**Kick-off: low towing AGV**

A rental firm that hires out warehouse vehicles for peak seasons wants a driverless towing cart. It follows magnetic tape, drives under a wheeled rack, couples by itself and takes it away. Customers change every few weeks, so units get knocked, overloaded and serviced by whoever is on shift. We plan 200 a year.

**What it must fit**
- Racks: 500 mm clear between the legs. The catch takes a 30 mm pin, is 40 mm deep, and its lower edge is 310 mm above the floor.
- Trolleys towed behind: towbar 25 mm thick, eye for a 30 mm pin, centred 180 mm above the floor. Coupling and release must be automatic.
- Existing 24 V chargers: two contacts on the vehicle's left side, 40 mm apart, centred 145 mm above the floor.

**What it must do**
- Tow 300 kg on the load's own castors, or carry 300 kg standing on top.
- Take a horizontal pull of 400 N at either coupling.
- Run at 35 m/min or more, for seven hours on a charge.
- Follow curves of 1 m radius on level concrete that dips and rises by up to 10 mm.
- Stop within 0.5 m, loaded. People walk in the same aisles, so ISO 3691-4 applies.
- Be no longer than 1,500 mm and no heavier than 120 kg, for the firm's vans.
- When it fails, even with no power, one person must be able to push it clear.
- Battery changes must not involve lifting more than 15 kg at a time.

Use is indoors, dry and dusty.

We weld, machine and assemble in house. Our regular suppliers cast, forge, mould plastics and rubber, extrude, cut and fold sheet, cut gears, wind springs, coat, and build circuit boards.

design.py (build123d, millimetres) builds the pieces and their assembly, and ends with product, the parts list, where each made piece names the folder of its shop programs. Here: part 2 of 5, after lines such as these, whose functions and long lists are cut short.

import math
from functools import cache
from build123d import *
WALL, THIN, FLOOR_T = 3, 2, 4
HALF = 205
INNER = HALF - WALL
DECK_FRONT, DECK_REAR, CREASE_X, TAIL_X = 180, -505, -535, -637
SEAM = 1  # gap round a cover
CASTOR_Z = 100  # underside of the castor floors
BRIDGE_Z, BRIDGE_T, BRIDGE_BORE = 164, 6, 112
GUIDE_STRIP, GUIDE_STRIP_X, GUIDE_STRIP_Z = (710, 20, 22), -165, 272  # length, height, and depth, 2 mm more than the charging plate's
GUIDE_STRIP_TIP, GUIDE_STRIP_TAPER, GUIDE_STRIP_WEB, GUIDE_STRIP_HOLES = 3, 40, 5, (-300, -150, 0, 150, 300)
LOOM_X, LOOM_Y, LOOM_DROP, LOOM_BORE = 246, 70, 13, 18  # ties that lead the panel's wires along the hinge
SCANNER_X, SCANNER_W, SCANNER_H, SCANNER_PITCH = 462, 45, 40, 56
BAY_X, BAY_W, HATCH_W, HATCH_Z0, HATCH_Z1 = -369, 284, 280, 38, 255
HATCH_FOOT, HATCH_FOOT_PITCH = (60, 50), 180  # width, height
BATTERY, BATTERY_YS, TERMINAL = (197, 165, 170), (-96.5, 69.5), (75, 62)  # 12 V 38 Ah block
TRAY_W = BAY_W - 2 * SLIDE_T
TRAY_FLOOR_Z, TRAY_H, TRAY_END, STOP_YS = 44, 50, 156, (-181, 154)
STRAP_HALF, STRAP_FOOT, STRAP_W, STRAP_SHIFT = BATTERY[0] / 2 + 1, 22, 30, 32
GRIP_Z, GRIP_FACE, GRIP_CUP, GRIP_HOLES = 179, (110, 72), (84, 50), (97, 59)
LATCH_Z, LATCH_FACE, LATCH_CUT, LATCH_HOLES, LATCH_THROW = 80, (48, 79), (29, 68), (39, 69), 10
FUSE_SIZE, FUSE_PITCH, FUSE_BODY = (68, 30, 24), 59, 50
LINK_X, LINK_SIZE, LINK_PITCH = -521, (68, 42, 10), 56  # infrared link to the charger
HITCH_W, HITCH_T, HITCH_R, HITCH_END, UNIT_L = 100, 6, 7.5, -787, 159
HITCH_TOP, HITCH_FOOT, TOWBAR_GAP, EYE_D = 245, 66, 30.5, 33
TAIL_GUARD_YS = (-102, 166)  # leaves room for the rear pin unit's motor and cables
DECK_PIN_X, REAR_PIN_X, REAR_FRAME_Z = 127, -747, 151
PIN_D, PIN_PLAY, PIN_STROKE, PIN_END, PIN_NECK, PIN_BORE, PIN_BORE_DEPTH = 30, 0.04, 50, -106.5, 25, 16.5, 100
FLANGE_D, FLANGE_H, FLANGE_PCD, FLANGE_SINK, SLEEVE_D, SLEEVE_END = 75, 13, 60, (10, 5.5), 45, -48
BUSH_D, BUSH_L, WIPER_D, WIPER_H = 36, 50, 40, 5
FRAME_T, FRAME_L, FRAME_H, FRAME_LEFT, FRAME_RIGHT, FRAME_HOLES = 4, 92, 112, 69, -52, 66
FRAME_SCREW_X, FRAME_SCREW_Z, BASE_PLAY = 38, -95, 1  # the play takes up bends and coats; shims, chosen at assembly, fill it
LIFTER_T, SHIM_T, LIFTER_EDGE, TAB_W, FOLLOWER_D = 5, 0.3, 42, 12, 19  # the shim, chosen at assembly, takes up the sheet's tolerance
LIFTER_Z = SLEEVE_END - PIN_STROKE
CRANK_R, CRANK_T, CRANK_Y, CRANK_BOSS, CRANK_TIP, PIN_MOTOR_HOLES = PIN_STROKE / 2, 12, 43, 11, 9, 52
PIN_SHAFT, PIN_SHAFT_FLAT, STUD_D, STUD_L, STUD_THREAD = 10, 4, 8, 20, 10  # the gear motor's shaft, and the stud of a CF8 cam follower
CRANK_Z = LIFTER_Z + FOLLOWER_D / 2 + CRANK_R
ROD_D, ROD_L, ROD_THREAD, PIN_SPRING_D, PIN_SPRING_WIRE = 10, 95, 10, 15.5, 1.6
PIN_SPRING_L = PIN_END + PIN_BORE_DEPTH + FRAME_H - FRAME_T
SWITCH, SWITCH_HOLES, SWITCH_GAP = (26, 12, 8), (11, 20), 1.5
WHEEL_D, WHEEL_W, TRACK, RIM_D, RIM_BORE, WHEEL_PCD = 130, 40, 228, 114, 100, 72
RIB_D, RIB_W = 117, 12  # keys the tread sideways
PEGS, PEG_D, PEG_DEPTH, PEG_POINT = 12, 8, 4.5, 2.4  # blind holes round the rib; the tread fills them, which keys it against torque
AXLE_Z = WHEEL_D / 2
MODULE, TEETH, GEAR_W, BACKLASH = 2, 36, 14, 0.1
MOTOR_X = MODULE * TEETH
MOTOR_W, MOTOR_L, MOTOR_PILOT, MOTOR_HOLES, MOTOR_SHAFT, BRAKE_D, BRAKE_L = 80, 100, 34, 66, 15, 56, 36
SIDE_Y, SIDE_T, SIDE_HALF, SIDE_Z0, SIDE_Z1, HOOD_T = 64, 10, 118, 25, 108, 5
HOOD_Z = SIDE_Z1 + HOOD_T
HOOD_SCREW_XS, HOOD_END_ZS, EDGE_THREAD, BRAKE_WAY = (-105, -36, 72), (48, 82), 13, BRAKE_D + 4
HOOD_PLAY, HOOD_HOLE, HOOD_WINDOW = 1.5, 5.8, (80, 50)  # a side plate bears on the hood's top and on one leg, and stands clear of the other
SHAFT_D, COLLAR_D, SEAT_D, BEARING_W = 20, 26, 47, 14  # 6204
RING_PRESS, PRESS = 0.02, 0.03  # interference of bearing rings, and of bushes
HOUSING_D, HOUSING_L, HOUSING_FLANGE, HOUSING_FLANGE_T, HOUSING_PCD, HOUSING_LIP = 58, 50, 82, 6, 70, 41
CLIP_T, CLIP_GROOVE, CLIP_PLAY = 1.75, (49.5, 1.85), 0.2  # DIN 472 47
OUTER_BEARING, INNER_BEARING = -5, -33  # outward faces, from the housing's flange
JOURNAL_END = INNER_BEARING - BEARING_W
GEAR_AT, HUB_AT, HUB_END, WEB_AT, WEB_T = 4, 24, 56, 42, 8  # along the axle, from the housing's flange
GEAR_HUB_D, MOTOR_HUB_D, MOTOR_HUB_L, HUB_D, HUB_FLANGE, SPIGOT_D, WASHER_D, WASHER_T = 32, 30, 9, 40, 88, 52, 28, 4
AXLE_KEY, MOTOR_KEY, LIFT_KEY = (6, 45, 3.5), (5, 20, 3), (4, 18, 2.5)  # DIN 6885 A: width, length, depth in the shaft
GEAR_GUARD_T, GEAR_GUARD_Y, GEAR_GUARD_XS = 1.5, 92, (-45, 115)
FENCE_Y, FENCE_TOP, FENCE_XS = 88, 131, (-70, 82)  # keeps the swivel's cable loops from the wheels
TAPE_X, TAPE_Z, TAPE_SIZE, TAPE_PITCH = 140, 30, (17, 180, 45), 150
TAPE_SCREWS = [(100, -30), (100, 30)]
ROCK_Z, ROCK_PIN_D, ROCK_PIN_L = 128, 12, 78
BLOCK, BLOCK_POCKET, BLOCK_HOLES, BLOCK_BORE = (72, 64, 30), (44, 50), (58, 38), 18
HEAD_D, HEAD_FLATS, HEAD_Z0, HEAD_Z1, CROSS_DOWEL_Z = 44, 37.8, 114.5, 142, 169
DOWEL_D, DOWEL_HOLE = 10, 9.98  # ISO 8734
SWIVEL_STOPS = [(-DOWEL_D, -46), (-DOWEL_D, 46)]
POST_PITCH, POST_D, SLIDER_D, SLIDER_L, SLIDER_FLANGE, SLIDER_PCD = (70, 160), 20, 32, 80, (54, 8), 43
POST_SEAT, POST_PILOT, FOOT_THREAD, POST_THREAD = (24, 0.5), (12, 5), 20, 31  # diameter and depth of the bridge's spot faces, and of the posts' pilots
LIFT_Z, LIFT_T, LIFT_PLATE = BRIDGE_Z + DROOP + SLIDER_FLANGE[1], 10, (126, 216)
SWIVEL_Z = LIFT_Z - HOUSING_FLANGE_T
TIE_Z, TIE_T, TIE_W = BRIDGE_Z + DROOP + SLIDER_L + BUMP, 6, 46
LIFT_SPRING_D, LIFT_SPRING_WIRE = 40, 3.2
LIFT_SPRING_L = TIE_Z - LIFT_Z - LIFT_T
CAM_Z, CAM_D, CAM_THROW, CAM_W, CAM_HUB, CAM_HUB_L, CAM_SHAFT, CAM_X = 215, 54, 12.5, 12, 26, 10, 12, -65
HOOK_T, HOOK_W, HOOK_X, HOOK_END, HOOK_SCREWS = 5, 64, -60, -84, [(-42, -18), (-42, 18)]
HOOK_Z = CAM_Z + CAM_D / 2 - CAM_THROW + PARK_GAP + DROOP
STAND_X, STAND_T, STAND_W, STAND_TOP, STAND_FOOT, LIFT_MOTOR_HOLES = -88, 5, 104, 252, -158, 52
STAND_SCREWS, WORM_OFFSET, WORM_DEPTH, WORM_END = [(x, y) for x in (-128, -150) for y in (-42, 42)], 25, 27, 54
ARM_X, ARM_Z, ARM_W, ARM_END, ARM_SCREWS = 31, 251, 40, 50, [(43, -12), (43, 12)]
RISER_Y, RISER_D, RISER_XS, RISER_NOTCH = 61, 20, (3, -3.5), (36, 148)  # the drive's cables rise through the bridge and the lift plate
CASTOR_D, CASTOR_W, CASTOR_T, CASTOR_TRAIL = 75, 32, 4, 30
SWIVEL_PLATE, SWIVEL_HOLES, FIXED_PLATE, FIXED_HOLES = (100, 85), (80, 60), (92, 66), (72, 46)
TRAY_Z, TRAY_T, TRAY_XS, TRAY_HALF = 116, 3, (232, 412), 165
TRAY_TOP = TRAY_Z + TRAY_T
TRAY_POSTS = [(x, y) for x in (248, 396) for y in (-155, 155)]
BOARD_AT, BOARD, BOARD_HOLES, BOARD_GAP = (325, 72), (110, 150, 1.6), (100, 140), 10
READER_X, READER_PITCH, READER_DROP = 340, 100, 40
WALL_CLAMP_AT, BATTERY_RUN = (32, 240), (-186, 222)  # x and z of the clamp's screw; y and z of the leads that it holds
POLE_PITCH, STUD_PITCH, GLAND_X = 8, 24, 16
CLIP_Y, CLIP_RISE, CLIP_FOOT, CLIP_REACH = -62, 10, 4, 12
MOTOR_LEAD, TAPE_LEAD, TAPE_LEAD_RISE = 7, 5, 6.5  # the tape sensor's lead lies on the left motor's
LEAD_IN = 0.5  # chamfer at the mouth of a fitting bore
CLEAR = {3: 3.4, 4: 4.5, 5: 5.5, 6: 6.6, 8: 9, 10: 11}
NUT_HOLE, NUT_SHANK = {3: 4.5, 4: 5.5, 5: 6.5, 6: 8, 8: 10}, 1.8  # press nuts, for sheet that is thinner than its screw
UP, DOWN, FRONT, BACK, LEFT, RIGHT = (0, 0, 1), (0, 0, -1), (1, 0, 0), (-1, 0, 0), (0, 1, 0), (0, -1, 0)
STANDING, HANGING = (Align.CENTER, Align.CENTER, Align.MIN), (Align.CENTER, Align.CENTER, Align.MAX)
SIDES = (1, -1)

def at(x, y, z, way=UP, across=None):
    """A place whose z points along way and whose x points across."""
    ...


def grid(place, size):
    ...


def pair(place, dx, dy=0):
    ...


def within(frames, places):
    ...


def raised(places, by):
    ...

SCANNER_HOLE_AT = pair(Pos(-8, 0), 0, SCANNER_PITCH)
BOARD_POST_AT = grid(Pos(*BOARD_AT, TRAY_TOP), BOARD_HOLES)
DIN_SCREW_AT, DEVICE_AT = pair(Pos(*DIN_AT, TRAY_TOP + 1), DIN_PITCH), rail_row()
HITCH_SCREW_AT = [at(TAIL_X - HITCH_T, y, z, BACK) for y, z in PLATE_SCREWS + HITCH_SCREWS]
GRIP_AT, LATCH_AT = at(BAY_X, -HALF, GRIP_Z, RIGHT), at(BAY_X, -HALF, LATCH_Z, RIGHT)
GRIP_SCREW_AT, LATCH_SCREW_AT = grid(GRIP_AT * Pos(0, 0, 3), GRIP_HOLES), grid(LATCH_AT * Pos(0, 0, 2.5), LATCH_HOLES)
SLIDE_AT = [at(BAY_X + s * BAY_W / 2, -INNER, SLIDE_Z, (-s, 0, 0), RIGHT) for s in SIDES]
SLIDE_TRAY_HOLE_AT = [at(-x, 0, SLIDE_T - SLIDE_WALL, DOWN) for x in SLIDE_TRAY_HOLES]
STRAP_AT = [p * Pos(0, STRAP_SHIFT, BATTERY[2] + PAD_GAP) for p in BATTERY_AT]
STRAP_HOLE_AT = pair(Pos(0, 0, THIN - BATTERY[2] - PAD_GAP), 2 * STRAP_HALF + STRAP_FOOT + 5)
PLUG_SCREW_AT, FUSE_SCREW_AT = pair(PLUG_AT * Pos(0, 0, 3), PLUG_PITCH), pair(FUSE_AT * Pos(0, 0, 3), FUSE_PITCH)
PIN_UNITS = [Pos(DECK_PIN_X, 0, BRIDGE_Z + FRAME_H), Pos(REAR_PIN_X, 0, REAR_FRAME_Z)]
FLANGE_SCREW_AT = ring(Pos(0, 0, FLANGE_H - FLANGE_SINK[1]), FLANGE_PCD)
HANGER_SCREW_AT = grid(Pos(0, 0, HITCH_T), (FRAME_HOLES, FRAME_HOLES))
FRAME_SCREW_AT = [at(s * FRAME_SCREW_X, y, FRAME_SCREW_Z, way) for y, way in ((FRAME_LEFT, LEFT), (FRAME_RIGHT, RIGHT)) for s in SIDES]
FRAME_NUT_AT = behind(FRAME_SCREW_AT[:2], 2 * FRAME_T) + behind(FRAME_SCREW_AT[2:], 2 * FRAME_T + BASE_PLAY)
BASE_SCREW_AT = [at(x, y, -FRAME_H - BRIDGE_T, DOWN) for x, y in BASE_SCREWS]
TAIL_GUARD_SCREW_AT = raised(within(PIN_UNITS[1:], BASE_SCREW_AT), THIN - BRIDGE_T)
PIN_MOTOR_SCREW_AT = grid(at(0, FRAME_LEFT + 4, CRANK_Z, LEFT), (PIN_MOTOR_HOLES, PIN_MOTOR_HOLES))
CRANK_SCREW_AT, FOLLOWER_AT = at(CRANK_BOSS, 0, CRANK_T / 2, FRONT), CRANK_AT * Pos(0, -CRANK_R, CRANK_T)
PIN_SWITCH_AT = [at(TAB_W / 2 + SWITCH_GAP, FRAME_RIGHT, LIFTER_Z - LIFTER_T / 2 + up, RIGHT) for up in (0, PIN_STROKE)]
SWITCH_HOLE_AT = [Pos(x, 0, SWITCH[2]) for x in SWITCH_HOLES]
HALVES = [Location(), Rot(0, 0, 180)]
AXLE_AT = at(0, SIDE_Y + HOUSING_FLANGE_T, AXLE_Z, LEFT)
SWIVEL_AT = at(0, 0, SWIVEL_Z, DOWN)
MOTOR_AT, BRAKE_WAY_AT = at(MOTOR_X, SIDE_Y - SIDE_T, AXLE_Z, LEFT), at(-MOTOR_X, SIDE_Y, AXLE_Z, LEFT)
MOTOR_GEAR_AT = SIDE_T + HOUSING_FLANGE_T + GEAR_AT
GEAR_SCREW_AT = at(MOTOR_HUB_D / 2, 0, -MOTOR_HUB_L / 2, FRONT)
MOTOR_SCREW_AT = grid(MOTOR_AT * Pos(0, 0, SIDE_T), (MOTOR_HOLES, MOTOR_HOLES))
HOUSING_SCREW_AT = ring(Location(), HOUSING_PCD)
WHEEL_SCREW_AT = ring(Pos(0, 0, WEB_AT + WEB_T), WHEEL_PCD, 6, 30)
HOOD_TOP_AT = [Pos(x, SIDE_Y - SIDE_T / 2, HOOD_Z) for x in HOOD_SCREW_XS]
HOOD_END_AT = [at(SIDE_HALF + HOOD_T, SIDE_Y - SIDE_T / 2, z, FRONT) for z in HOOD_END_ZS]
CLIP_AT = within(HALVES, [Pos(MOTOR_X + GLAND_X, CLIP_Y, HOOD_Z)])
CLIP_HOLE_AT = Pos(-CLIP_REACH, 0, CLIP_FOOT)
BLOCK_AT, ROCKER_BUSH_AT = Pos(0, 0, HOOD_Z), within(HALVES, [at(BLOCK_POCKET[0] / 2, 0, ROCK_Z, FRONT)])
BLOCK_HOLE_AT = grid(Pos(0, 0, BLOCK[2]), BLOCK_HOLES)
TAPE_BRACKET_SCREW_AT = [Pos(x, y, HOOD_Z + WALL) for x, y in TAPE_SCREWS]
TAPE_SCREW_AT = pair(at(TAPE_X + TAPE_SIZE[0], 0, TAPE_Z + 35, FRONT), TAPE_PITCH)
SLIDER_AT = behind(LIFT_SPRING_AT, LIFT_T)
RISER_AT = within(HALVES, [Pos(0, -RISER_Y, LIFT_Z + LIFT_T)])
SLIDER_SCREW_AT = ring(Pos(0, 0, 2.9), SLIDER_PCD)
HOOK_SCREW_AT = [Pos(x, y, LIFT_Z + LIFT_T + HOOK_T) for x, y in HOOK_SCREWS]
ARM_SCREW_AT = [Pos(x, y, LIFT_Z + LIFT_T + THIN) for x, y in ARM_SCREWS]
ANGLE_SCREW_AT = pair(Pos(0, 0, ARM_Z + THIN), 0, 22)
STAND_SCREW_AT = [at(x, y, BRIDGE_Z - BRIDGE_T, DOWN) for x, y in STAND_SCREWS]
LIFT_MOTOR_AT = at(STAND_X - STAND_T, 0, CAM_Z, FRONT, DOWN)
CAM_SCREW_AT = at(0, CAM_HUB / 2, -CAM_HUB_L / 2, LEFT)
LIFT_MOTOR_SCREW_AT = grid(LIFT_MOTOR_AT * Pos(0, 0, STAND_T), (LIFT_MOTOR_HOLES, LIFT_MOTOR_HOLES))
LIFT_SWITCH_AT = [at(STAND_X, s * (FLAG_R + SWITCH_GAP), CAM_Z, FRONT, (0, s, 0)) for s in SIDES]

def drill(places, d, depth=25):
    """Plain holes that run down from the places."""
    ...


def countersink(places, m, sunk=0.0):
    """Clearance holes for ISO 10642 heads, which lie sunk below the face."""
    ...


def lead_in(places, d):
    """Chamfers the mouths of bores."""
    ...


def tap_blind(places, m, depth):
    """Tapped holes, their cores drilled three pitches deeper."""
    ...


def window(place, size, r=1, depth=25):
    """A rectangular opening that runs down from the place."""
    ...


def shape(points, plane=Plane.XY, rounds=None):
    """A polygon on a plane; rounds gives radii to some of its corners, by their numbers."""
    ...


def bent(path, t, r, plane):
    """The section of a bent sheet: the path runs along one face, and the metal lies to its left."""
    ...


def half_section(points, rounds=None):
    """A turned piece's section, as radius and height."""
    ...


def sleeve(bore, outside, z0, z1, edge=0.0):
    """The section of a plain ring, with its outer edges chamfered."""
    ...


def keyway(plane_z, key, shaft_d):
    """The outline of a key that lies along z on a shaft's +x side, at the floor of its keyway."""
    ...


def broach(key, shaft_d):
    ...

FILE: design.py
def make_guide_strip():
    """It guides a rack's legs from below the deck's top; its tapered ends lead them in."""
    run, height, out = GUIDE_STRIP
    side = [(run / 2, 0), (run / 2, GUIDE_STRIP_TIP), (run / 2 - GUIDE_STRIP_TAPER, out)]
    with BuildPart() as strip:
        extrude(shape(side + [(-x, z) for x, z in side[::-1]], Plane.XZ), height / 2, both=True)
        drill([Pos(x, 0, out) for x in GUIDE_STRIP_HOLES], 7, out - GUIDE_STRIP_WEB)  # the heads lie deep, clear of the legs
        drill([Pos(x, 0, GUIDE_STRIP_WEB) for x in GUIDE_STRIP_HOLES], CLEAR[3])
    return strip.part


# Battery drawer
def make_hatch():
    with BuildPart() as hatch:
        with BuildSketch(Plane(at(BAY_X, -HALF, (HATCH_Z0 + HATCH_Z1) / 2, RIGHT))):
            RectangleRounded(HATCH_W, HATCH_Z1 - HATCH_Z0, 3)
        extrude(amount=-WALL)
        window(GRIP_AT, [v + 1 for v in GRIP_CUP], 3)
        window(LATCH_AT, LATCH_CUT)
        drill(GRIP_SCREW_AT, NUT_HOLE[4])
        drill(LATCH_SCREW_AT, 3)
    return hatch.part


def make_hatch_foot():
    """Welded outside the hatch, it runs out with the drawer and keeps the vehicle from tipping."""
    w, h = HATCH_FOOT
    with BuildPart() as foot:
        extrude(shape([(-w / 2, 0), (w / 2, 0), (w / 2, h), (-w / 2, h)], Plane.XY, dict.fromkeys(range(4), 4)), WALL, dir=UP)
    return foot.part


def make_battery_tray():
    a, b, top = BAY_X - TRAY_W / 2, BAY_X + TRAY_W / 2, TRAY_FLOOR_Z + THIN + TRAY_H
    with BuildPart() as tray:
        extrude(bent([(a, top), (a, TRAY_FLOOR_Z), (b, TRAY_FLOOR_Z), (b, top)], THIN, THIN, Plane.XZ.offset(INNER)), INNER + TRAY_END, dir=LEFT)
        window(Pos(BAY_X, -INNER, TRAY_FLOOR_Z + THIN), (46, 30), 3)  # the latch's bolt passes here
        drill(within(STRAP_AT, STRAP_HOLE_AT) + within(SLIDE_AT, SLIDE_TRAY_HOLE_AT), NUT_HOLE[4])
        for y in BATTERY_YS:
            window(Pos(BAY_X, y, TRAY_FLOOR_Z + THIN), (150, 120), 20)
    return tray.part


def make_battery_stop():
    half = TRAY_W / 2 - THIN
    with BuildPart() as stop:
        extrude(shape([(3 - half, 0), (half - 3, 0), (half, 3), (half, TRAY_H), (-half, TRAY_H), (-half, 3)], Plane.XZ), WALL / 2, both=True)
        drill(within([Pos(-BAY_X, -STOP_YS[1], -TRAY_FLOOR_Z - THIN)], PLUG_SCREW_AT), 3)
    return stop.part


def make_battery_strap():
    """Its legs keep the battery in the middle of the tray."""
    side = [(STRAP_HALF + THIN + STRAP_FOOT, STRAP_HOLE_AT[0].position.Z), (STRAP_HALF + THIN, STRAP_HOLE_AT[0].position.Z), (STRAP_HALF + THIN, THIN)]
    with BuildPart() as strap:
        extrude(bent(side + [(-x, z) for x, z in side[::-1]], THIN, THIN, Plane.XZ), STRAP_W / 2, both=True)
        drill(STRAP_HOLE_AT, CLEAR[4])
        drill(pair(Pos(0, 0, THIN), FUSE_PITCH), NUT_HOLE[3])
    return strap.part


# Hitch
def make_hitch_bracket():
    under = REAR_FRAME_Z + FLANGE_H + TOWBAR_GAP
    with BuildPart() as bracket:
        extrude(bent([(HITCH_END, under), (TAIL_X, under), (TAIL_X, HITCH_TOP)], HITCH_T, HITCH_R, Plane.XZ), HITCH_W / 2, both=True)
        fillet(bracket.edges().filter_by(Axis.Z).group_by(Axis.X)[0], 3)
        drill([Pos(REAR_PIN_X, 0, under + HITCH_T)], EYE_D)
        drill(HITCH_SCREW_AT[4:], CLEAR[8])
    return bracket.part


def make_hitch_plate():
    top = REAR_FRAME_Z + HITCH_T
    with BuildPart() as plate:
        extrude(bent([(TAIL_X, HITCH_FOOT), (TAIL_X, top), (TAIL_X - UNIT_L, top)], HITCH_T, HITCH_R, Plane.XZ), HITCH_W / 2, both=True)
        fillet(plate.edges().filter_by(Axis.Z).group_by(Axis.X)[0], 6)
        drill([Pos(REAR_PIN_X, 0, top)], FLANGE_D + 1)
        drill(within(PIN_UNITS[1:], HANGER_SCREW_AT), CLEAR[6])
        drill(HITCH_SCREW_AT[:4], CLEAR[8])
    return plate.part


def make_tail_guard():
    """Folded round the rear pin unit, with a flap behind it; the tail wall closes the front."""
    low, top, edge = REAR_FRAME_Z - FRAME_H - THIN, REAR_FRAME_Z + HITCH_T, HITCH_W / 2 + SEAM
    (right, left), front, end = TAIL_GUARD_YS, TAIL_X - SEAM, TAIL_X - UNIT_L
    with BuildPart() as guard:
        path = [(-edge, top), (right, top), (right, low), (left, low), (left, top), (edge, top)]
        extrude(bent(path, THIN, THIN, Plane.YZ.offset(front)), front - end - 2 * THIN, dir=BACK)
        flap = [(end, REAR_FRAME_Z - SEAM), (end, low), (end + 20, low)]
        extrude(bent(flap, THIN, THIN, Plane.XZ.offset(-right - 2 * THIN)), left - right - 4 * THIN, dir=LEFT)
        drill(TAIL_GUARD_SCREW_AT, CLEAR[5])
    return guard.part


# Tow pin unit. On the tail a guard keeps fingers from crank and lifter; its motor is limited to 8 N m.
def make_pin_frame():
    low = FRAME_T - FRAME_H
    with BuildPart() as frame:
        extrude(bent([(FRAME_LEFT, low), (FRAME_LEFT, 0), (FRAME_RIGHT, 0), (FRAME_RIGHT, low)], FRAME_T, FRAME_T, Plane.YZ), FRAME_L / 2, both=True)
        drill([Location()], SLEEVE_D + 0.5)
        drill(FLANGE_SCREW_AT, NUT_HOLE[5])
        drill(HANGER_SCREW_AT, NUT_HOLE[6])
        drill([at(0, FRAME_LEFT, CRANK_Z, LEFT)], 18.5)
        drill(PIN_MOTOR_SCREW_AT, 4)
        drill(FRAME_SCREW_AT, CLEAR[5])
        drill(within(PIN_SWITCH_AT, SWITCH_HOLE_AT), 3)
        window(at(0, FRAME_RIGHT, low, RIGHT), (TAB_W + 1, 2 * (SLEEVE_END + 4 - low)), 2)  # the lifter's tab runs here
    return frame.part


def make_pin_base():
    left, right, top = FRAME_LEFT - FRAME_T, FRAME_RIGHT + FRAME_T + BASE_PLAY, FRAME_SCREW_Z + 9
    with BuildPart() as base:
        extrude(bent([(right, top), (right, -FRAME_H), (left, -FRAME_H), (left, top)], FRAME_T, FRAME_T, Plane.YZ), FRAME_L / 2, both=True)
        for y in (left, right):  # leaves a tab at each corner
            window(Pos(0, y, top), (60, 24), 2, 40)
        drill(FRAME_NUT_AT, NUT_HOLE[5], FRAME_T)
        drill(BASE_SCREW_AT, NUT_HOLE[5], BRIDGE_T + FRAME_T)
        countersink([at(0, 0, -FRAME_H, DOWN)], 4)
    return base.part


GUIDE_OUTSIDE = [(FLANGE_D / 2 - 1, FLANGE_H), (FLANGE_D / 2, FLANGE_H - 1), (FLANGE_D / 2, 0), (SLEEVE_D / 2, 0), (SLEEVE_D / 2, SLEEVE_END + 3),
                 (SLEEVE_D / 2 - 3, SLEEVE_END)]
GUIDE_INSIDE = [(WIPER_D / 2 + 0.5, FLANGE_H), (WIPER_D / 2, FLANGE_H - 0.5), (WIPER_D / 2, FLANGE_H - WIPER_H), (BUSH_D / 2, FLANGE_H - WIPER_H),
                (BUSH_D / 2, FLANGE_H - WIPER_H - BUSH_L),
                (PIN_D / 2 + 0.5, FLANGE_H - WIPER_H - BUSH_L), (PIN_D / 2 + 0.5, SLEEVE_END)]


def make_pin_guide():
    with BuildPart() as guide:
        revolve(half_section(GUIDE_OUTSIDE + GUIDE_INSIDE[::-1]))
        drill(FLANGE_SCREW_AT, CLEAR[5], 8)
        drill(raised(FLANGE_SCREW_AT, FLANGE_SINK[1]), *FLANGE_SINK)
    return guide.part


PIN_R, PIN_GROOVE_Z, PIN_GROOVE = (PIN_D - PIN_PLAY) / 2, LIFTER_Z - LIFTER_T - SHIM_T, (23.9, 1.3)  # DIN 471 25


def make_tow_pin():
    neck, root, top = PIN_NECK / 2, PIN_GROOVE[0] / 2, PIN_END + PIN_BORE_DEPTH
    with BuildPart() as pin:
        revolve(half_section([(0, FLANGE_H), (PIN_R - 2, FLANGE_H), (PIN_R, FLANGE_H - 2), (PIN_R, LIFTER_Z), (neck, LIFTER_Z), (neck, PIN_GROOVE_Z),
                              (root, PIN_GROOVE_Z), (root, PIN_GROOVE_Z - PIN_GROOVE[1]),
                              (neck, PIN_GROOVE_Z - PIN_GROOVE[1]), (neck, PIN_END + 0.5), (neck - 0.5, PIN_END), (PIN_BORE / 2, PIN_END), (PIN_BORE / 2, top),
                              (0, top)]))
    return pin.part


def make_pin_lifter():
    side = [(36, LIFTER_EDGE), (36, 20), (20, -20), (TAB_W / 2, -24), (TAB_W / 2, FRAME_RIGHT - 8)]
    with BuildPart() as lifter:
        extrude(shape(side + [(-x, y) for x, y in side[::-1]], Plane.XY.offset(LIFTER_Z), dict.fromkeys(range(10), 3)), LIFTER_T, dir=DOWN)
        drill([Pos(0, 0, LIFTER_Z)], PIN_NECK + 0.2)
    return lifter.part


def make_spring_rod():
    with BuildPart() as rod:
        revolve(sleeve(0, ROD_D, 0, ROD_L, 0.5))
        tap_blind([at(0, 0, 0, DOWN)], 4, ROD_THREAD)
    return rod.part


def make_crank():
    with BuildPart() as crank:
        lean = (CRANK_BOSS - CRANK_TIP) / CRANK_R
        wide = math.sqrt(1 - lean ** 2)
        with BuildSketch():
            Circle(CRANK_BOSS)
            with Locations((0, -CRANK_R)):
                Circle(CRANK_TIP)
            Polygon(*[(s * r * wide, y - r * lean)
                      for s, r, y in ((-1, CRANK_BOSS, 0), (-1, CRANK_TIP, -CRANK_R), (1, CRANK_TIP, -CRANK_R), (1, CRANK_BOSS, 0))], align=None)
        extrude(amount=CRANK_T)
        drill([Pos(0, 0, CRANK_T)], PIN_SHAFT)
        drill([Pos(0, -CRANK_R, CRANK_T)], STUD_D)
        lead_in([at(0, 0, 0, DOWN)], PIN_SHAFT)
        lead_in([Pos(0, -CRANK_R, CRANK_T)], STUD_D)
        drill([CRANK_SCREW_AT], 5, CRANK_BOSS)  # set screw, on the shaft's flat
    return crank.part


def make_pin_spring():
    with BuildPart() as spring:
        revolve(sleeve(PIN_SPRING_D - 2 * PIN_SPRING_WIRE, PIN_SPRING_D, 0, PIN_SPRING_L))
    return spring.part


# Drive unit
def make_side_plate():
    corners = [(HOOD_PLAY - SIDE_HALF, SIDE_Z0), (SIDE_HALF, SIDE_Z0), (SIDE_HALF, SIDE_Z1), (HOOD_PLAY - SIDE_HALF, SIDE_Z1)]
    with BuildPart() as plate:
        extrude(shape(corners, Plane.XZ.offset(-SIDE_Y), {0: 2, 1: 2, 2: 6, 3: 6}), SIDE_T, dir=RIGHT)
        drill([AXLE_AT], HOUSING_D)
        drill([at(MOTOR_X, SIDE_Y, AXLE_Z, LEFT)], MOTOR_PILOT)
        lead_in([at(0, SIDE_Y, AXLE_Z, LEFT)], HOUSING_D)
        lead_in([at(MOTOR_X, SIDE_Y - SIDE_T, AXLE_Z, RIGHT)], MOTOR_PILOT)
        drill([BRAKE_WAY_AT], BRAKE_WAY)
        drill(within([AXLE_AT], HOUSING_SCREW_AT), 5)
        drill(MOTOR_SCREW_AT, CLEAR[6])
        tap_blind(raised(HOOD_TOP_AT + HOOD_END_AT, -HOOD_T), 5, EDGE_THREAD)
    return plate.part


def make_hood():
    x = SIDE_HALF + HOOD_T
    with BuildPart() as hood:
        extrude(bent([(x, SIDE_Z0), (x, HOOD_Z), (-x, HOOD_Z), (-x, SIDE_Z0)], HOOD_T, HOOD_T, Plane.XZ), SIDE_Y + 3, both=True)
        drill(within(HALVES, HOOD_TOP_AT + HOOD_END_AT), HOOD_HOLE, HOOD_T)
        window(at(x, 0, AXLE_Z - 3, FRONT), HOOD_WINDOW, 10, 2 * x)
        drill(within([BLOCK_AT], BLOCK_HOLE_AT), 5, 40)
        drill(TAPE_BRACKET_SCREW_AT, 5)
        drill(within(CLIP_AT, [CLIP_HOLE_AT]), 4)
        drill([Pos(0, 0, HOOD_Z)], 12)  # reaches the rocker pin's set screw
    return hood.part


def make_gear_guard():
    top, low = HOOD_Z + GEAR_GUARD_T, SIDE_Z0 - 2
    with BuildPart() as guard:
        path = [(SIDE_Y + 8, low), (GEAR_GUARD_Y, low), (GEAR_GUARD_Y, top), (SIDE_Y - 12, top)]
        extrude(bent(path, GEAR_GUARD_T, GEAR_GUARD_T, Plane.YZ.offset(GEAR_GUARD_XS[0])), GEAR_GUARD_XS[1] - GEAR_GUARD_XS[0], dir=FRONT)
        drill([at(0, GEAR_GUARD_Y, AXLE_Z, LEFT)], GEAR_HUB_D + 4)
        drill(raised(HOOD_TOP_AT[1:], GEAR_GUARD_T), CLEAR[5])
    return guard.part


def make_cable_fence():
    floor = HOOD_Z + GEAR_GUARD_T
    with BuildPart() as fence:
        path = [(SIDE_Y - 12, floor), (FENCE_Y, floor), (FENCE_Y, FENCE_TOP)]
        extrude(bent(path, GEAR_GUARD_T, GEAR_GUARD_T, Plane.YZ.offset(FENCE_XS[0])), FENCE_XS[1] - FENCE_XS[0], dir=FRONT)
        drill(raised(HOOD_TOP_AT[1:], 2 * GEAR_GUARD_T), CLEAR[5])
    return fence.part


HOUSING_R, RING_R = HOUSING_D / 2 - 0.02, (SEAT_D - RING_PRESS) / 2
HOUSING_OUTSIDE = [(HOUSING_FLANGE / 2 - 0.5, 0), (HOUSING_FLANGE / 2, -0.5), (HOUSING_FLANGE / 2, -HOUSING_FLANGE_T), (HOUSING_R, -HOUSING_FLANGE_T),
                   (HOUSING_R, 1 - HOUSING_L), (HOUSING_R - 1, -HOUSING_L)]
HOUSING_INSIDE = [(RING_R + LEAD_IN, 0), (RING_R, -LEAD_IN), (RING_R, JOURNAL_END), (HOUSING_LIP / 2, JOURNAL_END), (HOUSING_LIP / 2, -HOUSING_L)]


def make_bearing_housing():
    with BuildPart() as housing:
        revolve(half_section(HOUSING_OUTSIDE + HOUSING_INSIDE[::-1]))
        drill([Pos(0, 0, OUTER_BEARING + CLIP_PLAY + CLIP_GROOVE[1])], *CLIP_GROOVE)
        drill(HOUSING_SCREW_AT, CLEAR[5], HOUSING_FLANGE_T)
    return housing.part


SPACER_L, SPACER_CLEAR = OUTER_BEARING - BEARING_W - INNER_BEARING, SHAFT_D + 0.2


def make_bearing_spacer():
    with BuildPart() as spacer:
        revolve(sleeve(SPACER_CLEAR, COLLAR_D, 0, SPACER_L))
    return spacer.part


def make_end_washer():
    with BuildPart() as washer:
        revolve(sleeve(CLEAR[8], WASHER_D, 0, WASHER_T, 0.3))
    return washer.part


SEAT_R, END_THREAD = SHAFT_D / 2 - 0.01, 15
JOURNAL = [(SHAFT_D / 2 - 0.8, JOURNAL_END + 0.5), (SHAFT_D / 2, JOURNAL_END + 1.3), (SHAFT_D / 2, OUTER_BEARING), (COLLAR_D / 2, OUTER_BEARING)]
WHEEL_SEAT = [(SEAT_R - 0.8, HUB_END - 1), (SEAT_R, HUB_END - 1.8), (SEAT_R, GEAR_AT), (COLLAR_D / 2, GEAR_AT)]
AXLE_KEY_AT = (GEAR_AT + HUB_END - 1) / 2


def make_axle():
    with BuildPart() as axle:
        revolve(half_section([(0, JOURNAL[0][1]), *JOURNAL, *WHEEL_SEAT[::-1], (0, WHEEL_SEAT[0][1])]))
        extrude(keyway(AXLE_KEY_AT, AXLE_KEY, SHAFT_D), AXLE_KEY[0], mode=Mode.SUBTRACT)
        tap_blind([Pos(0, 0, WHEEL_SEAT[0][1]), at(0, 0, JOURNAL[0][1], DOWN)], 8, END_THREAD)
    return axle.part


def gear_outline():
    """Involute teeth of 20 degrees, with a tooth on +x."""
    pitch = MODULE * TEETH / 2
    base, root, tip = pitch * math.cos(math.radians(20)), pitch - 1.25 * MODULE, pitch + MODULE
    involute = lambda r: math.tan(math.acos(min(base / r, 1))) - math.acos(min(base / r, 1))
    half = lambda r: (math.pi * MODULE / 2 - BACKLASH) / (2 * pitch) + involute(pitch) - involute(r)
    spot = lambda r, a: (r * math.cos(a), r * math.sin(a))
    with BuildSketch() as outline:
        with BuildLine():
            for k in range(TEETH):
                a, b = 2 * math.pi * k / TEETH, 2 * math.pi * (k + 1) / TEETH
                for s in SIDES:
                    ThreePointArc(*[spot(r, a + s * half(r)) for r in (root, pitch, tip)])
                ThreePointArc(spot(tip, a - half(tip)), spot(tip, a), spot(tip, a + half(tip)))
                Line(spot(root, a + half(root)), spot(root, b - half(root)))
        make_face()
    return outline.sketch


def make_axle_gear():
    with BuildPart() as gear:
        extrude(gear_outline(), GEAR_W, dir=UP)
        Cylinder(GEAR_HUB_D / 2, HUB_AT - GEAR_AT, align=STANDING)
        Hole(SHAFT_D / 2)
        lead_in([at(0, 0, 0, DOWN)], SHAFT_D)
        broach(AXLE_KEY, SHAFT_D)
    return gear.part


def make_motor_gear():
    with BuildPart() as gear:
        extrude(gear_outline(), GEAR_W, dir=UP)
        Cylinder(MOTOR_HUB_D / 2, MOTOR_HUB_L, align=HANGING)
        Hole(MOTOR_SHAFT / 2)
        lead_in([at(0, 0, -MOTOR_HUB_L, DOWN)], MOTOR_SHAFT)
        broach(MOTOR_KEY, MOTOR_SHAFT)
        drill([GEAR_SCREW_AT], 4, MOTOR_HUB_D / 2)
    return gear.part


SPIGOT_R = SPIGOT_D / 2 - 0.02
HUB_OUTSIDE = [(HUB_D / 2 - 0.5, HUB_AT), (HUB_D / 2, HUB_AT + 0.5), (HUB_D / 2, WEB_AT - WEB_T), (HUB_FLANGE / 2, WEB_AT - WEB_T), (HUB_FLANGE / 2, WEB_AT),
               (SPIGOT_R, WEB_AT), (SPIGOT_R, HUB_END - 1), (SPIGOT_R - 1, HUB_END)]


def make_wheel_hub():
    with BuildPart() as hub:
        revolve(half_section([(SHAFT_D / 2, HUB_AT), *HUB_OUTSIDE, (SHAFT_D / 2, HUB_END)]))
        lead_in([at(0, 0, HUB_AT, DOWN)], SHAFT_D)
        broach(AXLE_KEY, SHAFT_D)
        drill(WHEEL_SCREW_AT, 6, 2 * WEB_T)
    return hub.part


RIB_AT = HUB_AT + (WHEEL_W - RIB_W) / 2
PEG_AT = [Rot(0, 0, (k + 0.5) * 360 / PEGS) * at(RIB_D / 2, 0, RIB_AT + RIB_W / 2, FRONT) for k in range(PEGS)]


def pegs(mode):
    """The drilled holes round the rim, or what fills them."""
    with BuildPart() as peg:
        revolve(half_section([(0, 0), (PEG_D / 2, 0), (PEG_D / 2, -PEG_DEPTH), (0, -PEG_DEPTH - PEG_POINT)]))
    with Locations(*PEG_AT):
        add(peg.part, mode=mode)


def make_wheel_rim():
    with BuildPart() as rim:
        revolve(sleeve(RIM_BORE, RIM_D, HUB_AT, HUB_AT + WHEEL_W))
        revolve(sleeve(RIM_D, RIB_D, RIB_AT, RIB_AT + RIB_W))
        revolve(sleeve(SPIGOT_D, RIM_BORE, WEB_AT, WEB_AT + WEB_T))
        pegs(Mode.SUBTRACT)
        lead_in([at(0, 0, WEB_AT, DOWN)], SPIGOT_D)
        drill(WHEEL_SCREW_AT, CLEAR[6])
    return rim.part


TREAD_EDGE, TREAD_CROWN = 2, 0.3  # the crown is the mould's draft


def make_tread():
    r, middle = WHEEL_D / 2, HUB_AT + WHEEL_W / 2
    side = [(RIM_D / 2, WHEEL_W / 2), (r - TREAD_CROWN, WHEEL_W / 2), (r, 1)]
    with BuildPart() as tread:
        revolve(half_section([(a, middle + z) for a, z in side] + [(a, middle - z) for a, z in side[::-1]], {1: TREAD_EDGE, 4: TREAD_EDGE}))
        revolve(sleeve(RIM_BORE, RIB_D, RIB_AT, RIB_AT + RIB_W), mode=Mode.SUBTRACT)
        pegs(Mode.ADD)
    return tread.part


def make_tape_bracket():
    top, neck, shoulder = HOOD_Z + WALL, 45, TAPE_Z + TAPE_SIZE[2] + 5
    with BuildPart() as bracket:
        extrude(bent([(TAPE_X, TAPE_Z + 20), (TAPE_X, top), (TAPE_SCREWS[0][0] - 12, top)], WALL, 4, Plane.XZ), neck, both=True)
        with Locations((TAPE_X - WALL / 2, 0, TAPE_Z + 20)):
            Box(WALL, TAPE_SIZE[1] - 6, shoulder - TAPE_Z - 20, align=STANDING)
        drill(TAPE_BRACKET_SCREW_AT, CLEAR[5])
        drill(TAPE_SCREW_AT, CLEAR[4])
    return bracket.part


# Rocker, swivel and lift
def make_rocker_block():
    """A frame round the post's head, so that both bushes sit in one bore."""
    with BuildPart() as block:
        with BuildSketch():
            RectangleRounded(*BLOCK[:2], 16)
        extrude(amount=BLOCK[2])
        window(Pos(0, 0, BLOCK[2]), BLOCK_POCKET, 7, BLOCK[2])
        drill([at(BLOCK[0] / 2, 0, ROCK_Z - HOOD_Z, FRONT)], BLOCK_BORE, BLOCK[0])
        drill(BLOCK_HOLE_AT, CLEAR[5], BLOCK[2])
    return block.part


ROCK_PIN_FIT = ROCK_PIN_D - 0.03


def make_rocker_pin():
    with BuildPart() as pin:
        revolve(sleeve(0, ROCK_PIN_FIT, -ROCK_PIN_L / 2, ROCK_PIN_L / 2, 1))
    return pin.part


POST_OUTSIDE = [(r, SWIVEL_Z - z) for r, z in JOURNAL] + [(COLLAR_D / 2, HEAD_Z1), (HEAD_D / 2, HEAD_Z1), (HEAD_D / 2, HEAD_Z0)]

def make_swivel_post():
    with BuildPart() as post:
        revolve(half_section([(0, POST_OUTSIDE[0][1]), *POST_OUTSIDE, (0, HEAD_Z0)]))
        with Locations(*pair(Pos(0, 0, HEAD_Z0), HEAD_FLATS + 10)):
            Box(10, HEAD_D, HEAD_Z1 - HEAD_Z0, align=STANDING, mode=Mode.SUBTRACT)
        drill([at(HEAD_D / 2, 0, ROCK_Z, FRONT)], ROCK_PIN_D, HEAD_D)
        lead_in([at(HEAD_FLATS / 2, 0, ROCK_Z, FRONT)], ROCK_PIN_D)
        drill([at(HEAD_D / 2, 0, CROSS_DOWEL_Z, FRONT)], DOWEL_HOLE, HEAD_D)
        drill([at(0, 0, HEAD_Z0, DOWN)], 6, ROCK_Z - HEAD_Z0)
        tap_blind([Pos(0, 0, POST_OUTSIDE[0][1])], 8, END_THREAD)
    return post.part


def make_lift_plate():
    with BuildPart() as plate:
        with BuildSketch(Plane.XY.offset(LIFT_Z)):
            RectangleRounded(*LIFT_PLATE, SLIDER_FLANGE[0] / 2)
        extrude(amount=LIFT_T)
        drill([SWIVEL_AT], HOUSING_D)
        drill(SLIDER_AT, SLIDER_D)
        drill(RISER_AT, RISER_D)
        lead_in([at(0, 0, LIFT_Z, DOWN)], HOUSING_D)
        lead_in(SLIDER_AT, SLIDER_D)
        drill(within([SWIVEL_AT], HOUSING_SCREW_AT) + within(SLIDER_AT, SLIDER_SCREW_AT), 5)
        drill([at(x, y, LIFT_Z, DOWN) for x, y in SWIVEL_STOPS], DOWEL_HOLE)
        drill(HOOK_SCREW_AT, 6)
        drill(ARM_SCREW_AT, 4)
    return plate.part


POST_L, PILOT_R = TIE_Z - BRIDGE_Z + POST_SEAT[1], POST_PILOT[0] / 2 - 0.01
POST_FOOT = [(PILOT_R - 0.5, -POST_PILOT[1]), (PILOT_R, 0.5 - POST_PILOT[1]), (PILOT_R, 0), (POST_D / 2 - 0.5, 0), (POST_D / 2, 0.5)]


def make_guide_post():
    with BuildPart() as post:
        revolve(half_section([(0, -POST_PILOT[1]), *POST_FOOT, (POST_D / 2, POST_L - 1), (POST_D / 2 - 1, POST_L), (0, POST_L)]))
        tap_blind([Pos(0, 0, POST_L)], 8, POST_THREAD)
        tap_blind([at(0, 0, -POST_PILOT[1], DOWN)], 8, FOOT_THREAD)
    return post.part


def make_tie_plate():
    """One on each side, which leaves the magnet bolt free. Its long screws take hold 7 mm before the springs, which sit round the bushes, begin to press."""
    with BuildPart() as tie:
        with BuildSketch():
            SlotOverall(POST_PITCH[0] + TIE_W, TIE_W)
        extrude(amount=TIE_T)
        drill(pair(Pos(0, 0, TIE_T), POST_PITCH[0]), CLEAR[8])
    return tie.part


def make_lift_spring():
    with BuildPart() as spring:
        revolve(sleeve(LIFT_SPRING_D - 2 * LIFT_SPRING_WIRE, LIFT_SPRING_D, 0, LIFT_SPRING_L))
    return spring.part


def make_lift_hook():
    foot = LIFT_Z + LIFT_T
    with BuildPart() as hook:
        extrude(bent([(HOOK_END, HOOK_Z), (HOOK_X, HOOK_Z), (HOOK_X, foot), (-HOUSING_D / 2 - 1, foot)], HOOK_T, HOOK_T, Plane.XZ), HOOK_W / 2, both=True)
        drill(HOOK_SCREW_AT, CLEAR[6])
    return hook.part


def make_eccentric():
    with BuildPart() as cam:
        with Locations((CAM_THROW, 0)):
            Cylinder(CAM_D / 2, CAM_W, align=STANDING)
        Cylinder(CAM_HUB / 2, CAM_HUB_L, align=HANGING)
        Hole(CAM_SHAFT / 2)
        lead_in([at(0, 0, -CAM_HUB_L, DOWN)], CAM_SHAFT)
        broach(LIFT_KEY, CAM_SHAFT)
        drill([CAM_SCREW_AT], 4, CAM_HUB / 2)
    return cam.part


def make_motor_stand():
    with BuildPart() as stand:
        extrude(bent([(STAND_FOOT, BRIDGE_Z), (STAND_X, BRIDGE_Z), (STAND_X, STAND_TOP)], STAND_T, STAND_T, Plane.XZ), STAND_W / 2, both=True)
        drill([LIFT_MOTOR_AT * Pos(0, 0, STAND_T)], 30.5)
        drill(LIFT_MOTOR_SCREW_AT, CLEAR[5])
        drill(STAND_SCREW_AT, 5, BRIDGE_T + STAND_T)
        drill(within(LIFT_SWITCH_AT, SWITCH_HOLE_AT), 3)
    return stand.part


def make_sensor_arm():
    foot = LIFT_Z + LIFT_T
    with BuildPart() as arm:
        extrude(bent([(-18, ARM_Z), (ARM_X, ARM_Z), (ARM_X, foot), (ARM_END, foot)], THIN, THIN, Plane.XZ), ARM_W / 2, both=True)
        drill(ARM_SCREW_AT, CLEAR[4])
        drill(ANGLE_SCREW_AT, CLEAR[3])
    return arm.part


# Electrical plate and board
def make_electrical_plate():
    with BuildPart() as plate:
        with BuildSketch(Plane.XY.offset(TRAY_Z)):
            with Locations((sum(TRAY_XS) / 2, 0)):
                RectangleRounded(TRAY_XS[1] - TRAY_XS[0], 2 * TRAY_HALF, 5)
        extrude(amount=TRAY_T)
        drill([Pos(x, y, TRAY_TOP) for x, y in TRAY_POSTS], CLEAR[4])
        drill(BOARD_POST_AT, NUT_HOLE[3])
        drill(DIN_SCREW_AT, NUT_HOLE[4])
    return plate.part


def make_control_board():
    with BuildPart() as board:
        Box(*BOARD, align=STANDING)
        drill(grid(Pos(0, 0, BOARD[2]), BOARD_HOLES), 3.2)
    return board.part


# Standard parts
BUTTON_HEADS = {3: (5.7, 1.65), 4: (7.6, 2.2), 5: (9.5, 2.75), 6: (10.5, 3.3), 8: (14, 4.4), 10: (17.5, 5.5)}
CAP_HEADS = {4: 7, 5: 8.5, 6: 10}
KEY_SIZES = {3: 2, 4: 2.5, 5: 3, 6: 4, 8: 5, 10: 6}
NUTS = {3: (5.5, 3), 4: (7, 3.2), 5: (8, 4), 6: (10, 5), 8: (13, 6.5)}  # press nuts: across flats, height


def hexagon(across, z0, z1, mode=Mode.ADD):
    with BuildSketch(Plane.XY.offset(z0)) as flats:
        RegularPolygon(across / 2, 6, major_radius=False)
    extrude(flats.sketch, z1 - z0, mode=mode)


def block(size, x=0, y=0, z=0, r=0, mode=Mode.ADD):
    """A box that stands on z, with its upright edges rounded."""
    with BuildSketch(Plane.XY.offset(z)) as plan:
        with Locations((x, y)):
            RectangleRounded(*size[:2], r) if r else Rectangle(*size[:2])
    extrude(plan.sketch, size[2], mode=mode)


def barrel(d, z0, z1, x=0, y=0, mode=Mode.ADD):
    with Locations((x, y, z0)):
        Cylinder(d / 2, z1 - z0, align=STANDING, mode=mode)


@cache
def make_screw(standard, m, length):
    """ISO 7380 button, ISO 4762 cap, ISO 10642 countersunk or ISO 4026 set screw."""
    r = m / 2
    if standard == 7380:
        d, top = BUTTON_HEADS[m]
        head = [(r, 0), (d / 2, 0), (d / 2, 0.15 * top), (0.4 * d, 0.65 * top), (0.25 * d, top)]
    elif standard == 4762:
        d, top = CAP_HEADS[m], m
        head = [(r, 0), (d / 2, 0), (d / 2, 0.9 * top), (d / 2 - 0.1 * top, top)]
    else:
        top, head = 0, [(r, -0.62 * m), (1.12 * m, 0)] if standard == 10642 else [(r, 0)]
    with BuildPart() as screw:
        revolve(half_section([(0, -length), (r - 0.35, -length), (r, 0.35 - length), *head, (0, top)]))
        hexagon(m / 2 if standard == 4026 else KEY_SIZES[m], top - 0.35 * m, top, Mode.SUBTRACT)
    return screw.part


@cache
def make_nut(m, across, height):
    with BuildPart() as nut:
        hexagon(across, 0, height)
        Hole(m / 2)
    return nut.part


@cache
def make_press_nut(m):
    """It stands on the sheet, and its knurled shank is pressed into the hole."""
    with BuildPart() as nut:
        hexagon(NUTS[m][0], 0, NUTS[m][1])
        barrel(NUT_HOLE[m], -NUT_SHANK, 0)
        Hole(m / 2)
    return nut.part


@cache
def make_lock_nut(m, across, height):
    """ISO 10511, with a nylon ring."""
    with BuildPart() as nut:
        hexagon(across, 0, 0.8 * m)
        barrel(across - 0.5, 0, height)
        Hole(m / 2)
    return nut.part


@cache
def make_low_screw(m, length, head):
    with BuildPart() as screw:
        revolve(sleeve(0, m, -length, 1, 0.35))
        barrel(head, 0, 1.5)
        hexagon(m / 2, 1.5 - 0.4 * m, 1.5, Mode.SUBTRACT)
    return screw.part


@cache
def make_ring(bore, outside, height, edge=0.0):
    """A washer, bush, seal, bearing ring or dowel."""
    with BuildPart() as part:
        revolve(sleeve(bore, outside, 0, height, edge))
    return part.part


@cache
def make_circlip(bore, outside, t):
    with BuildPart() as clip:
        revolve(sleeve(bore, outside, 0, t))
        block((outside, 4, t), outside / 2, mode=Mode.SUBTRACT)
    return clip.part


@cache
def make_key(key, shaft_d):
    with BuildPart() as part:
        extrude(keyway(0, key, shaft_d), key[0])
    return part.part


@cache
def make_standoff(m, across, length, stud):
    with BuildPart() as standoff:
        hexagon(across, 0, length)
        barrel(m, -stud, 0)
        drill([Pos(0, 0, length)], m, min(length - 2, 12))
    return standoff.part


@cache
def make_grommet(hole, t):
    r, bore, lip = hole / 2, 0.4 * hole, hole / 2 + 2.5
    with BuildPart() as grommet:
        revolve(half_section([(bore, 1.5), (lip - 1, 1.5), (lip, 0), (r, 0), (r, -t), (lip, -t), (lip - 1, -t - 1.5), (bore, -t - 1.5)]))
    return grommet.part


@cache
def make_riser_grommet():
    with BuildPart() as grommet:
        barrel(RISER_D + 0.3, -LIFT_T, 0)
        for z in (0, -LIFT_T - 1.5):
            barrel(RISER_D + 4, z, z + 1.5)
        for x, d in zip(RISER_XS, (MOTOR_LEAD, TAPE_LEAD)):
            drill([Pos(x, 0, 1.5)], d)
    return grommet.part


@cache
def make_cable_clip():
    with BuildPart() as clip:
        block((CLIP_REACH + 11, 10, CLIP_FOOT), (1 - CLIP_REACH) / 2, r=2)
        ways = [(at(0, 5, CLIP_RISE + z, LEFT), d) for z, d in ((0, MOTOR_LEAD), (TAPE_LEAD_RISE, TAPE_LEAD))]
        block((8, 10, CLIP_RISE))
        for place, d in ways:
            with Locations(place):
                Cylinder(d / 2 + 2, 10, align=HANGING)
        for place, d in ways:
            drill([place], d)
        drill([CLIP_HOLE_AT], CLEAR[4])
    return clip.part


def make_wall_clamp():
    drop, rise = WALL_CLAMP_AT[1] - BATTERY_RUN[1], INNER + BATTERY_RUN[0]
    with BuildPart() as clamp:
        block((12, drop + 12, 6), y=drop / 2, r=2)
        block((12, 8, rise), y=drop)
        with Locations(at(0, drop, rise, FRONT)):
            Cylinder(8, 12)
        drill([at(6, drop, rise, FRONT)], 12)
        drill([Pos(0, 0, 6)], 3)
    return clamp.part


@cache
def make_loom_tie():
    with BuildPart() as tie:
        block((20, 20, 1.5), r=2)
        with Locations(at(0, 0, LOOM_DROP, LEFT)):
            Cylinder(LOOM_BORE / 2 + 1.2, 3.6)
        block((8, 8, LOOM_DROP - LOOM_BORE / 2))
        drill([at(0, 4, LOOM_DROP, LEFT)], LOOM_BORE)
    return tie.part


@cache
def make_flanged_bush():
    with BuildPart() as bush:
        bore, r = (ROCK_PIN_D + 0.03) / 2, (BLOCK_BORE + PRESS) / 2
        revolve(half_section([(bore, -3), (12, -3), (12, 0), (r, 0), (r, 16), (r - LEAD_IN, 17), (bore, 17)]))
    return bush.part


@cache
def make_ball_bush():
    """LMF20L: the flange stands on z = 0 and the body hangs below."""
    with BuildPart() as bush:
        revolve(sleeve(POST_D + 0.03, SLIDER_D - 0.02, SLIDER_FLANGE[1] - SLIDER_L, 0, 0.5))
        revolve(sleeve(POST_D + 0.03, SLIDER_FLANGE[0], 0, SLIDER_FLANGE[1]))
        drill(raised(SLIDER_SCREW_AT, 5.1), 9, 5.1)
        drill(SLIDER_SCREW_AT, CLEAR[5], 2.9)
    return bush.part


@cache
def make_follower_stud():
    with BuildPart() as stud:
        revolve(sleeve(0, STUD_D - 0.01, -STUD_L, 12, 0.5))
        barrel(13, 0, 1)
        barrel(13, 10.6, 12)
        hexagon(4, 9, 12, Mode.SUBTRACT)
    return stud.part


@cache
def make_follower_roller():
    with BuildPart() as roller:
        revolve(sleeve(8.1, FOLLOWER_D, 1.1, 12, 0.3))
        barrel(13.2, 10.5, 12, mode=Mode.SUBTRACT)
    return roller.part


# Castors
CASTOR_AXLE_Z = CASTOR_D / 2 - CASTOR_Z


def castor_plate(size, holes):
    block((*size, CASTOR_T), z=-CASTOR_T, r=6)
    drill(grid(Location(), holes), 8.5)


def castor_legs(top, reach):
    for y in (-CASTOR_W / 2 - 5, CASTOR_W / 2 + 2):
        legs = shape([(-24, top), (24, top), (reach + 12, CASTOR_AXLE_Z - 11), (reach - 12, CASTOR_AXLE_Z - 11)], Plane.XZ.offset(-y), {2: 7, 3: 7})
        extrude(legs, 3, dir=LEFT)
    with Locations(at(reach, 0, CASTOR_AXLE_Z, LEFT)):
        Cylinder(5, CASTOR_W + 10)


@cache
def make_swivel_castor_plate():
    with BuildPart() as plate:
        castor_plate(SWIVEL_PLATE, SWIVEL_HOLES)
        barrel(52, -9, -2)
        barrel(12, -18.2, -2)
        barrel(18, -21, -18.1)
    return plate.part


@cache
def make_swivel_castor_fork():
    with BuildPart() as fork:
        barrel(58, -15, -9.1)
        block((48, CASTOR_W + 10, 3), z=-18)
        castor_legs(-15, CASTOR_TRAIL)
        drill([Location()], 12.2, 18)
    return fork.part


@cache
def make_fixed_castor_bracket():
    with BuildPart() as bracket:
        castor_plate(FIXED_PLATE, FIXED_HOLES)
        castor_legs(-2, 0)
    return bracket.part


@cache
def make_castor_wheel():
    r, w = CASTOR_D / 2, CASTOR_W / 2
    side = [(5.05, w + 1.8), (14, w + 1.8), (14, 7), (28, 7), (28, w), (r, w)]
    with BuildPart() as wheel:
        revolve(half_section(side + [(a, -z) for a, z in side[::-1]], {5: 4, 6: 4}))
    return wheel.part


# Motors: the mounting face is z = 0 and the shaft points along +z
@cache
def make_drive_motor():
    with BuildPart() as motor:
        block((MOTOR_W, MOTOR_W, 46), z=-46, r=5)
        block((MOTOR_W, MOTOR_W, 8), z=-54.5, r=5)
        barrel(MOTOR_W - 3, -MOTOR_L, 0)
        barrel(BRAKE_D, -MOTOR_L - BRAKE_L, 0)
        barrel(13, -MOTOR_L - BRAKE_L - 4, -MOTOR_L, GLAND_X)
        barrel(7, -MOTOR_L - BRAKE_L - 4, -MOTOR_L - BRAKE_L, GLAND_X, mode=Mode.SUBTRACT)
        barrel(MOTOR_PILOT - 0.04, 0, 4)
        drill([Pos(0, 0, 4)], MOTOR_SHAFT + 0.05, 34)
        drill(grid(Location(), (MOTOR_HOLES, MOTOR_HOLES)), 6, 14)
    return motor.part


MOTOR_KEY_AT = MOTOR_GEAR_AT + 3


@cache
def make_drive_shaft():
    with BuildPart() as shaft:
        revolve(sleeve(0, MOTOR_SHAFT - 0.02, -29.9, 35, 0.5))
        extrude(keyway(MOTOR_KEY_AT, MOTOR_KEY, MOTOR_SHAFT), MOTOR_KEY[0], mode=Mode.SUBTRACT)
    return shaft.part


@cache
def make_pin_motor():
    with BuildPart() as motor:
        block((62, 62, 4), z=-4, r=4)
        revolve(sleeve(0, 62, -33, -3, 1))
        revolve(sleeve(0, 38, -75, -30, 1))
        barrel(12, -78, -70)
        barrel(18, 0, 4)
        drill([Pos(0, 0, 4)], PIN_SHAFT + 0.05, 24)
        drill(grid(Location(), (PIN_MOTOR_HOLES, PIN_MOTOR_HOLES)), CLEAR[4], 4)
    return motor.part


@cache
def make_pin_motor_shaft():
    with BuildPart() as shaft:
        revolve(sleeve(0, PIN_SHAFT - 0.02, -19.9, FRAME_LEFT - CRANK_Y - 0.5, 0.5))
        block((2, PIN_SHAFT, 20), PIN_SHAFT_FLAT + 1, 0, 10, mode=Mode.SUBTRACT)
    return shaft.part


@cache
def make_lift_motor():
    with BuildPart() as motor:
        block((72, 72, 54), z=-54, r=8)
        barrel(30, 0, 4)
        with Locations(at(-WORM_OFFSET, 30, -WORM_DEPTH, LEFT)):
            Cylinder(25, 100, align=STANDING)
        worm_end = at(-WORM_OFFSET, -WORM_END, -WORM_DEPTH, RIGHT)  # its hexagon socket is for lifting by hand
        with Locations(worm_end):
            Cylinder(6, WORM_END - 30, align=HANGING)
        with BuildSketch(Plane(worm_end)):
            RegularPolygon(2.5, 6, major_radius=False)
        extrude(amount=-8, mode=Mode.SUBTRACT)
        lead_in([worm_end], 7)
        drill([Pos(0, 0, 4)], CAM_SHAFT + 0.05, 49)
        drill(grid(Location(), (LIFT_MOTOR_HOLES, LIFT_MOTOR_HOLES)), 5, 12)
    return motor.part


LIFT_SHAFT_L = CAM_X - STAND_X + STAND_T
LIFT_KEY_AT = LIFT_SHAFT_L - 11


@cache
def make_lift_shaft():
    with BuildPart() as shaft:
        revolve(sleeve(0, CAM_SHAFT - 0.02, -44.9, LIFT_SHAFT_L, 0.5))
        extrude(keyway(LIFT_KEY_AT, LIFT_KEY, CAM_SHAFT), LIFT_KEY[0], mode=Mode.SUBTRACT)
    return shaft.part


# Sensors
@cache
def make_switch():
    with BuildPart() as switch:
        block(SWITCH, SWITCH[0] / 2, r=1)
        drill(SWITCH_HOLE_AT, CLEAR[3])
    return switch.part


def make_angle_sensor():
    with BuildPart() as sensor:
        revolve(sleeve(0, 30, -13, 0, 1))
        drill(pair(Location(), 0, 22), 3, 8)
    return sensor.part


def make_magnet_bolt():
    with BuildPart() as bolt:
        barrel(8, -20, 0)
        hexagon(13, 0, 5.3)
    return bolt.part


def make_tape_sensor():
    with BuildPart() as sensor:
        block(TAPE_SIZE, TAPE_X + TAPE_SIZE[0] / 2, 0, TAPE_Z, 2)
        drill(TAPE_SCREW_AT, CLEAR[4])
    return sensor.part


def make_reader():
    with BuildPart() as reader:
        block((120, 46, 24), r=5)
        drill(pair(Pos(0, 0, 24), READER_PITCH), CLEAR[4])
    return reader.part


def make_scanner():
    with BuildPart() as scanner:
        block((SCANNER_W, SCANNER_PITCH + 10, 8), z=-8, r=4)
        block((SCANNER_W, SCANNER_W, 26), z=-26, r=5)
        drill(SCANNER_HOLE_AT, 4, 8)
    return scanner.part


def make_scanner_window():
    with BuildPart() as head:
        revolve(sleeve(0, SCANNER_W - 2, -SCANNER_H, -26, 2))
    return head.part


def make_charge_link():
    with BuildPart() as link:
        block(LINK_SIZE, r=3)
        drill(pair(Pos(0, 0, LINK_SIZE[2]), LINK_PITCH), CLEAR[4])
    return link.part
